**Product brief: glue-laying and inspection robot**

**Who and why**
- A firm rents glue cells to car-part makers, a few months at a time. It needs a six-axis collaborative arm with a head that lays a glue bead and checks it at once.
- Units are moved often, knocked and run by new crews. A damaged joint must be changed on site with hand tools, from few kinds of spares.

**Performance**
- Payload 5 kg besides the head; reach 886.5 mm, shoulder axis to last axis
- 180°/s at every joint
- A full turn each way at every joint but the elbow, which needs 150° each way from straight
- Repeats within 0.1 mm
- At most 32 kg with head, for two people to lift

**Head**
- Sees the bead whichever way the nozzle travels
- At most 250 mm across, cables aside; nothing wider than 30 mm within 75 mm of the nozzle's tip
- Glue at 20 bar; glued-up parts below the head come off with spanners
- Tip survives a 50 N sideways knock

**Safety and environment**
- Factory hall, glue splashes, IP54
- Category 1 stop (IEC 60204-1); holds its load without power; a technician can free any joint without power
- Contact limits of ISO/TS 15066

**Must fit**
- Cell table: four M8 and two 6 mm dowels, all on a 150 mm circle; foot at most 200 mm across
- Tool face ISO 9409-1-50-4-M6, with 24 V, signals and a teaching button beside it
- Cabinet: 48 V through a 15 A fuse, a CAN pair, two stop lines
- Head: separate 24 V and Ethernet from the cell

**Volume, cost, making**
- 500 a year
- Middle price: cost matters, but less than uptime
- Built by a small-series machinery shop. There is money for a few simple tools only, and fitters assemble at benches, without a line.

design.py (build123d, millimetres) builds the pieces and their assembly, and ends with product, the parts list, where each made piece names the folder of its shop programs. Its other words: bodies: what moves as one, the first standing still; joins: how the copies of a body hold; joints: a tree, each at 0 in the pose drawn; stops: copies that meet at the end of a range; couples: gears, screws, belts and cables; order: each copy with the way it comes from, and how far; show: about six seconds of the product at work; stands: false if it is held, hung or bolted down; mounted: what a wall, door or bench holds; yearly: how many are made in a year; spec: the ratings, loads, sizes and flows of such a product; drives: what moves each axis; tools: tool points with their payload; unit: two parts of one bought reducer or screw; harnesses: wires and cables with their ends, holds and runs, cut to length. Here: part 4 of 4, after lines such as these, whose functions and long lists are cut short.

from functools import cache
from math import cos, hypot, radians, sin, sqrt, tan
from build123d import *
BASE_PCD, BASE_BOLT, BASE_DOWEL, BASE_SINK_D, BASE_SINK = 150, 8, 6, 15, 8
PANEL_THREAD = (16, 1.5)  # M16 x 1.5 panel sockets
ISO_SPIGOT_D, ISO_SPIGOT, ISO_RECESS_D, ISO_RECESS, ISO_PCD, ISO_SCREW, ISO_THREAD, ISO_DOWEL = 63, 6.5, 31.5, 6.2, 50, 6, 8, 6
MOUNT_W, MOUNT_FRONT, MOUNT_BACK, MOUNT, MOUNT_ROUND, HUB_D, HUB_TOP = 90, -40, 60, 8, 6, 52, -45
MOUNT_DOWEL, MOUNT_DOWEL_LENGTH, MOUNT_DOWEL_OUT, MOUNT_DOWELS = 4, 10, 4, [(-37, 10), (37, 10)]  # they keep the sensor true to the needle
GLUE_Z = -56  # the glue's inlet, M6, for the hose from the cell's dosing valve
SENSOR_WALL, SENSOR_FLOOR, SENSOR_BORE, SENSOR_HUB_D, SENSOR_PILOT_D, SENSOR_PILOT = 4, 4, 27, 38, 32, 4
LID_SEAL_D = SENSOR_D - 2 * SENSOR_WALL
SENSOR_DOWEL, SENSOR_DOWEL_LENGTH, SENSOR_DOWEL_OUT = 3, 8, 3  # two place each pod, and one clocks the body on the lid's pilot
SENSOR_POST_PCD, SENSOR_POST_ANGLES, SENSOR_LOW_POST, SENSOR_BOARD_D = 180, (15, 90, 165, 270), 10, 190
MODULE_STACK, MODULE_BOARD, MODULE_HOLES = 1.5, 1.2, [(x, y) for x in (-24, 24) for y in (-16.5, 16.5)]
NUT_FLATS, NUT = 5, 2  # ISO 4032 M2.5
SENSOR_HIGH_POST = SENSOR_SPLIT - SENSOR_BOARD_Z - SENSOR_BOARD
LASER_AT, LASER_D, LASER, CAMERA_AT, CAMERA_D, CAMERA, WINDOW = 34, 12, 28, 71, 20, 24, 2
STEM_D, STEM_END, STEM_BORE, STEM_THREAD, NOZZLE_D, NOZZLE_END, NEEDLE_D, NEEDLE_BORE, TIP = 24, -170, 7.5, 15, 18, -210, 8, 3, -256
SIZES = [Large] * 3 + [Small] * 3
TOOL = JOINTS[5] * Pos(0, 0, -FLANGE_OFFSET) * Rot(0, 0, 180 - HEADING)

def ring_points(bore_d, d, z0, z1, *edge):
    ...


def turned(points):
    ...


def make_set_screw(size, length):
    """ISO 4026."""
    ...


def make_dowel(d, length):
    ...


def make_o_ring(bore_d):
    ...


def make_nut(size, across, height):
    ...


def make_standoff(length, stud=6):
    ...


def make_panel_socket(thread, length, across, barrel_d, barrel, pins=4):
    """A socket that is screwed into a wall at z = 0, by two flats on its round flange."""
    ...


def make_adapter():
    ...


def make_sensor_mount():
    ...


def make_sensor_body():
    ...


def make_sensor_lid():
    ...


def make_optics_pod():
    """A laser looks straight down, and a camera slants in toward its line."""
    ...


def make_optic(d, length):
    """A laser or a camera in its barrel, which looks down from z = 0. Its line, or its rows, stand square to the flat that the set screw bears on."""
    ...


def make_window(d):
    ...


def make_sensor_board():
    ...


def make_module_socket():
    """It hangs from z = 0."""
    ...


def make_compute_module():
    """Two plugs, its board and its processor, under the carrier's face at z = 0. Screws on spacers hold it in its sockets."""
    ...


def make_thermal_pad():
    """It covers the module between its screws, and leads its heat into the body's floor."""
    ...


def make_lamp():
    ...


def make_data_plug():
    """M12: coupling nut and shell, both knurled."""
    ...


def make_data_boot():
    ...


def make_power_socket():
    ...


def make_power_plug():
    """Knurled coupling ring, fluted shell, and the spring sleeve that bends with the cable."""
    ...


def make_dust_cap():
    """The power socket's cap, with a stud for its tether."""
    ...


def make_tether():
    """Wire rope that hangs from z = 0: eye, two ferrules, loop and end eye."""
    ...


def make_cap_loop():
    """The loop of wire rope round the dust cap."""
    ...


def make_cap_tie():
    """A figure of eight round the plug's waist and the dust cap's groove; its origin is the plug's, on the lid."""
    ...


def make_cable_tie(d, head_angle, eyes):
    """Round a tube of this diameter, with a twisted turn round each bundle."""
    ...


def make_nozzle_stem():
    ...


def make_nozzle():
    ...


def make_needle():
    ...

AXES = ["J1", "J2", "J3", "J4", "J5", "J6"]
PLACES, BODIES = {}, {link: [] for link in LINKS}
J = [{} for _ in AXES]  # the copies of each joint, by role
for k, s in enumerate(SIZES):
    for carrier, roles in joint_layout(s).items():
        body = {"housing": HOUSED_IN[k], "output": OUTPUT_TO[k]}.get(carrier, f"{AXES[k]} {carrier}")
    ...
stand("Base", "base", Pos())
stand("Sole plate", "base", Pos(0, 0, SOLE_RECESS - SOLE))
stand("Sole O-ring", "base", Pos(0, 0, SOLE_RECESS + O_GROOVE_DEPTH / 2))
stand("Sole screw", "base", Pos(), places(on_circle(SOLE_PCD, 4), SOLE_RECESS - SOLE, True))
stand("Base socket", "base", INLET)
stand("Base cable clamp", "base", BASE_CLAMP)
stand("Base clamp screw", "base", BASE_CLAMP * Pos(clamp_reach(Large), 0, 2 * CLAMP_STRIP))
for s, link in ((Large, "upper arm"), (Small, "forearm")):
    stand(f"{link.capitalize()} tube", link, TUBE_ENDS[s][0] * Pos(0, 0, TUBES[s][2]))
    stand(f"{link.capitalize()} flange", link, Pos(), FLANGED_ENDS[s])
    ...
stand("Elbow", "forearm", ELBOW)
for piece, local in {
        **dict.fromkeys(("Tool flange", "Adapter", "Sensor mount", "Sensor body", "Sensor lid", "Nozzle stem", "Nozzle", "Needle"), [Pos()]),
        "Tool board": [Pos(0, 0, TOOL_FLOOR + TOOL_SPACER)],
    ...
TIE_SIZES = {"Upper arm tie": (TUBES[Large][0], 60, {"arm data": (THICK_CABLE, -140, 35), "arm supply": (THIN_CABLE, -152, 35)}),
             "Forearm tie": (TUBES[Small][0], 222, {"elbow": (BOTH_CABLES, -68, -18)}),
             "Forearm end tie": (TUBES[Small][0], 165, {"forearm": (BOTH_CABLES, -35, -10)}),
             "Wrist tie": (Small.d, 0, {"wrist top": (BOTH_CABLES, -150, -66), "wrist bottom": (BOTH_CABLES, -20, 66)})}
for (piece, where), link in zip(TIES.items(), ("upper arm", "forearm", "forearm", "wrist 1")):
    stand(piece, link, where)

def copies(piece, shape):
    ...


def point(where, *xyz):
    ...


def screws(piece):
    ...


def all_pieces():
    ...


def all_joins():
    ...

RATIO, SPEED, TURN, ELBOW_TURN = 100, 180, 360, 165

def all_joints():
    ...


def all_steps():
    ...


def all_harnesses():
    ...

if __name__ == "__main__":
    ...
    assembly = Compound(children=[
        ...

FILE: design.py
        *copies("Adapter", make_adapter()),  # Adapter
        *copies("Adapter dowel", make_dowel(ISO_DOWEL, 12)),  # Adapter dowel
        *copies("Sensor mount", make_sensor_mount()),  # Sensor mount
        *copies("Sensor body", make_sensor_body()),  # Sensor body
        *copies("Sensor lid", make_sensor_lid()),  # Sensor lid
        *copies("Lid O-ring", make_o_ring(LID_SEAL_D)),  # Lid O-ring
        *copies("Hub O-ring", make_o_ring(SENSOR_PILOT_D)),  # Hub O-ring
        *copies("Optics pod", make_optics_pod()),  # Optics pod
        *copies("Mount dowel", make_dowel(MOUNT_DOWEL, MOUNT_DOWEL_LENGTH)),  # Mount dowel
        *copies("Lid dowel", make_dowel(SENSOR_DOWEL, SENSOR_DOWEL_LENGTH)),  # Lid dowel
        *copies("Pod dowel", make_dowel(SENSOR_DOWEL, SENSOR_DOWEL_LENGTH)),  # Pod dowel
        *copies("Laser", make_optic(LASER_D, LASER)),  # Laser
        *copies("Camera", make_optic(CAMERA_D, CAMERA)),  # Camera
        *copies("Laser window", make_window(LASER_D)),  # Laser window
        *copies("Camera window", make_window(CAMERA_D)),  # Camera window
        *copies("Optics set screw", make_set_screw(4, 8)),  # Optics set screw
        *copies("Sensor board", make_sensor_board()),  # Sensor board
        *copies("Module socket", make_module_socket()),  # Module socket
        *copies("Compute module", make_compute_module()),  # Compute module
        *copies("Module spacer", turned(ring_points(2.7, 5, 0, MODULE_STACK))),  # Module spacer
        *copies("Module nut", make_nut(2.5, NUT_FLATS, NUT)),  # Module nut
        *copies("Thermal pad", make_thermal_pad()),  # Thermal pad
        *copies("Sensor board standoff", make_standoff(SENSOR_LOW_POST, SENSOR_FLOOR)),  # Sensor board standoff
        *copies("Sensor lid standoff", make_standoff(SENSOR_HIGH_POST)),  # Sensor lid standoff
        *copies("Lamp", make_lamp()),  # Lamp
        *copies("Data socket", make_panel_socket(PANEL_THREAD[0], 10, 19, 12, 13)),  # Data socket
        *copies("Data plug", make_data_plug()),  # Data plug
        *copies("Data plug boot", make_data_boot()),  # Data plug boot
        *copies("Power socket", make_power_socket()),  # Power socket
        *copies("Power plug", make_power_plug()),  # Power plug
        *copies("Dust cap", make_dust_cap()),  # Dust cap
        *copies("Tether", make_tether()),  # Tether
        *copies("Cap loop", make_cap_loop()),  # Cap loop
        *copies("Cap tie", make_cap_tie()),  # Cap tie
        *copies("Nozzle stem", make_nozzle_stem()),  # Nozzle stem
        *copies("Nozzle", make_nozzle()),  # Nozzle
        *copies("Needle", make_needle()),  # Needle
        *copies("Upper arm tie", make_cable_tie(*TIE_SIZES["Upper arm tie"])),  # Upper arm tie
        *copies("Forearm tie", make_cable_tie(*TIE_SIZES["Forearm tie"])),  # Forearm tie
        *copies("Forearm end tie", make_cable_tie(*TIE_SIZES["Forearm end tie"])),  # Forearm end tie
        *copies("Wrist tie", make_cable_tie(*TIE_SIZES["Wrist tie"])),  # Wrist tie
        *screws("Sole screw"),  # Sole screw
        *screws("Base clamp screw"),  # Base clamp screw
        *screws("Tool board screw"),  # Tool board screw
        *screws("Adapter screw"),  # Adapter screw
        *screws("Stalk screw"),  # Stalk screw
        *screws("Mount screw"),  # Mount screw
        *screws("Pod screw"),  # Pod screw
        *screws("Lid screw"),  # Lid screw
        *screws("Power socket screw"),  # Power socket screw
        *screws("Module screw"),  # Module screw
    ])

product = {
    "name": "Six-axis collaborative robot arm with glue inspection head",
    "yearly": 500,
    "pieces": all_pieces(),
    "bodies": BODIES,
    "joins": all_joins(),
    "joints": all_joints(),
    "stops": [{"joint": f"{name} brake", "at": at, "between": j["brake pin"] + j["solenoid"]} for name, j, s in zip(AXES, J, SIZES) for at in (0, s.stroke)],
    # The cup turns against the rotor. In J1 and J2 it is the housing that moves on the cup.
    "couples": [{"follows": f"{name} rotor", "drive": name, "ratio": RATIO if k < 2 else -RATIO,
                 "between": J[k]["wave generator"] + J[k]["flexspline"], "unit": True} for k, name in enumerate(AXES)],
    # Rated: the motor's torque x 100 x 0.8. Peak: what the gear bears.
    "drives": [{"joint": name, "by": j["stator"] + j["rotor"], "rated": s.rated, "peak": s.peak, "speed": SPEED, "brake": True} for name, j, s in zip(AXES, J, SIZES)],
    "tools": [{"on": "Tool flange-1", "at": point(TOOL, 0, 0, 0), "payload_kg": 5}],
    "harnesses": all_harnesses(),
    "order": all_steps(),
    "show": [*[{"move": dict(zip(AXES, pose)), "seconds": seconds} for *pose, seconds in (
        (40, 0, 0, 0, 0, -40, 0.9), (40, -25, 25, 0, 0, -90, 0.7), (-40, -25, 25, 0, 0, 40, 1.4), (-40, 10, -7, 3, 0, 90, 0.8),
        (0, -15, 70, -35, 45, -40, 1.3), (20, -15, 70, -35, -45, 40, 1), (0, 0, 0, 0, 0, 0, 1.2))],
             {"move": {f"{name} brake": s.stroke for name, s in zip(AXES, SIZES)}, "seconds": 0.2}],
    "stands": False,
    "mounted": ["Base-1"],
    "spec": {"grams": 27400,
             # The head's pods and sockets are bedded on flange sealant
             "volts": 48, "watts": 200, "ip": 54, "mates": [["Tool flange-1", f"PCD {ISO_PCD}"], ["Base-1", f"PCD {BASE_PCD}"]],
             "flows": [{"of": "glue", "bar": 20, "in": point(TOOL, 0, HUB_D / 2 - 2, GLUE_Z), "out": point(TOOL, 0, 0, TIP + 2), "bore": NEEDLE_BORE}]},
}
